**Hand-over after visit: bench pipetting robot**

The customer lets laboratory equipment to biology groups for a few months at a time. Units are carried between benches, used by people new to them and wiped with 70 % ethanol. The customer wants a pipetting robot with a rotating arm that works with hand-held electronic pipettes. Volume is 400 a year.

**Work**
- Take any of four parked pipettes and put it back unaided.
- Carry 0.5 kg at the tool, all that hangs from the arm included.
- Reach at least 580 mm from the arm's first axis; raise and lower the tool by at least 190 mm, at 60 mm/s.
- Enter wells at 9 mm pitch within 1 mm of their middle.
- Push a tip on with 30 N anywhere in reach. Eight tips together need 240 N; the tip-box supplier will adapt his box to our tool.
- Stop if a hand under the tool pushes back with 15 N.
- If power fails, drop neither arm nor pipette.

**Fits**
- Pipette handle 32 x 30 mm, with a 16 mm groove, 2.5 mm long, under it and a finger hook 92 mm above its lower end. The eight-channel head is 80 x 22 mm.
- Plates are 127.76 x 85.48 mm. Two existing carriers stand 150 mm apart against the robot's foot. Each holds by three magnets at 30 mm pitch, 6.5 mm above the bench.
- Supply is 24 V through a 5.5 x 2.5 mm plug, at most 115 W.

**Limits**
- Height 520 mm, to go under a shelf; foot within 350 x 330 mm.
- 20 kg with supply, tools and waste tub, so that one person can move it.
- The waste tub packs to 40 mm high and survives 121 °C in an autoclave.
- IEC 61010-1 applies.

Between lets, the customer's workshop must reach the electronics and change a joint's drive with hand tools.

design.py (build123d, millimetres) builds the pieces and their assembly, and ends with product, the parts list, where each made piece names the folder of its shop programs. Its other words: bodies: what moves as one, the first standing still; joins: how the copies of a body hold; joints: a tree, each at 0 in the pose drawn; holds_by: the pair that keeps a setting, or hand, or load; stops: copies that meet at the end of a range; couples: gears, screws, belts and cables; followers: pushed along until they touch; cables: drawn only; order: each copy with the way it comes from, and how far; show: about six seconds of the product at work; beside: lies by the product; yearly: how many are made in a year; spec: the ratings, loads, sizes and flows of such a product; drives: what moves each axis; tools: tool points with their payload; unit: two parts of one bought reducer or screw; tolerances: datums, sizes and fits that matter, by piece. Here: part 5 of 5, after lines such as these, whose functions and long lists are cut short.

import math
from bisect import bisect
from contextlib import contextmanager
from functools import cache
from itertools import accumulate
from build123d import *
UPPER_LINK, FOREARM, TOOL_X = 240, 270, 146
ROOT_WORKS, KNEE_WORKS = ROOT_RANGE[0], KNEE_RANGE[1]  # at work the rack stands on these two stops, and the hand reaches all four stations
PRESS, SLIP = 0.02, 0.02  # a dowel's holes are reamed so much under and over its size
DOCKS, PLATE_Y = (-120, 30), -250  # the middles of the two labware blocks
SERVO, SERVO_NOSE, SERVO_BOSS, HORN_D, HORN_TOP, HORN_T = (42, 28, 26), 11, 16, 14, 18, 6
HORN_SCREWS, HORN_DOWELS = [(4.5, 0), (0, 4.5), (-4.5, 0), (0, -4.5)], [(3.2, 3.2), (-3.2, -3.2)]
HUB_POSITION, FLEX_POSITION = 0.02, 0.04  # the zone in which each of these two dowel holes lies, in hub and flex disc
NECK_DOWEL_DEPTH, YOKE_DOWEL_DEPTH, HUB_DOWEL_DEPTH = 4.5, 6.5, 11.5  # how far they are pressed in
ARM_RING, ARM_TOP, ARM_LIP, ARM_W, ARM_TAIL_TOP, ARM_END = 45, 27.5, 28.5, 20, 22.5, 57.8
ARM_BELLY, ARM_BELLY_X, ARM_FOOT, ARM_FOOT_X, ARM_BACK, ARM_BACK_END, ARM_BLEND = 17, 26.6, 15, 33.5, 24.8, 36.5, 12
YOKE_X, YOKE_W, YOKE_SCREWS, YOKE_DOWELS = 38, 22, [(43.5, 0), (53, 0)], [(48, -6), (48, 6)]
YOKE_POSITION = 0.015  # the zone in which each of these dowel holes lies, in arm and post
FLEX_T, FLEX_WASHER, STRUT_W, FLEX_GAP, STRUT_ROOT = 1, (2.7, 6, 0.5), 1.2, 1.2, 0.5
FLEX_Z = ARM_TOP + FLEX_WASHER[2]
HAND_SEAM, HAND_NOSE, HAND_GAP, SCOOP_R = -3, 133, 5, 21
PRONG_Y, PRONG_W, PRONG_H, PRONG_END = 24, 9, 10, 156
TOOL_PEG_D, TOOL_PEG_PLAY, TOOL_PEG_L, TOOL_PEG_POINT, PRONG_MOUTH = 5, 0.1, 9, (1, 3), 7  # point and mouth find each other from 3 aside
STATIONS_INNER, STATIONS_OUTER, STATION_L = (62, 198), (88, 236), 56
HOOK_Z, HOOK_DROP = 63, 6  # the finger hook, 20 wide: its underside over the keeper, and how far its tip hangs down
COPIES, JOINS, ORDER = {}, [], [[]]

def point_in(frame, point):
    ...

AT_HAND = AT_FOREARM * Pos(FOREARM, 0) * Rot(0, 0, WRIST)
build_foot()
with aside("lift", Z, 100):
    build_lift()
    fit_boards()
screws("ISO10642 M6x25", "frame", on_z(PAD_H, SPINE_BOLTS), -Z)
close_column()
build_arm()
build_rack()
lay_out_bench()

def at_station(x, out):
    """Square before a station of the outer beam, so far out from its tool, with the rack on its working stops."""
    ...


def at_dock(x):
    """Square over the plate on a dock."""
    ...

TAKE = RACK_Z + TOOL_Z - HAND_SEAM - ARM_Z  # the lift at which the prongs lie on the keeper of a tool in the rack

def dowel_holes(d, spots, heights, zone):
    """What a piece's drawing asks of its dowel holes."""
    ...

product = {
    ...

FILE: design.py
    "tolerances": {
        "Drive hub": dowel_holes(2 - PRESS, HORN_DOWELS, [(HORN_TOP + FLEX_Z) / 2], HUB_POSITION),
        "Flex disc": dowel_holes(2 + SLIP, HORN_DOWELS, [FLEX_Z + FLEX_T / 2], FLEX_POSITION),
        "Yoke arm": dowel_holes(4 - PRESS, YOKE_DOWELS, [(ARM_FOOT + ARM_TAIL_TOP) / 2], YOKE_POSITION),
        **{post: dowel_holes(4 - PRESS, YOKE_DOWELS, [way * (ARM_FOOT - YOKE_DOWEL_DEPTH / 2) for way in (-1, 1)], YOKE_POSITION) for post in ("Yoke block", "Shoulder bracket")},
    },
    "order": ORDER[0],
    "beside": ["Tray-1", "Tub-1", "Tub clip-1", "Peg socket-17", "Peg socket-18", "Power brick-1", "Mains plug-1", "Gripper shell-1", "Gripper front-1",
               "Adapter-1", "Adapter-2", "Adapter-3", "Adapter front-1", "Adapter front-2", "Adapter front-3", "Keeper-1", "Keeper-2", "Keeper-3", "Keeper-4",
               "Stop box-1", "Stop button-1", "Strap-1"],
    "show": [
        {"light": True, "seconds": 0.2},
        {"move": {"rack root": ROOT_WORKS} | at_station(STATIONS_OUTER[1], 40), "seconds": 1},  # the rack is opened onto its stop
        {"move": {"lift": TAKE + TOOL_PEG_L + TOOL_PEG_POINT[1] + 2}, "seconds": 0.5},  # before its last station
        {"move": at_station(STATIONS_OUTER[1], 0), "seconds": 0.3},  # over the adapter's pegs
        {"move": {"lift": TAKE}, "seconds": 0.2},  # takes the pipette
        {"move": {"lift": TAKE + HOOK_DROP + 3}, "seconds": 0.2},  # lifts its hook over the ridge
        {"move": at_station(STATIONS_OUTER[1], 40), "seconds": 0.3},
        {"move": {"lift": -110} | at_dock(DOCKS[0]), "seconds": 1},  # over the plate on the first dock
        {"move": {"lift": -190}, "seconds": 0.4},  # draws
        {"move": {"lift": -110}, "seconds": 0.4},
        {"move": at_dock(DOCKS[1]), "seconds": 0.6},  # over the second
        {"move": {"lift": -190}, "seconds": 0.4},  # dispenses
        {"move": {"lift": 0, "shoulder": 0, "elbow": 0, "wrist": 0, "rack root": 0}, "seconds": 1},
    ],
    "spec": {
        "grams": 19300,  # the robot's 17.7 kg, and an estimate of 1.6 kg for the brick, stop button, strap, tub and tools that lie beside it
        "volts": 24,
        "watts": 115,
        "mates": [["Motor mount-1", "NEMA 17"]],
        "loads": [{"on": prong, "newtons": 15, "way": [0, 0, 1], "at": point_in(AT_HAND, (TOOL_X, y, HAND_SEAM))} for prong, y in (("Prong-1", PRONG_Y), ("Slotted prong-1", -PRONG_Y))],  # a tip is pushed on
    },
}
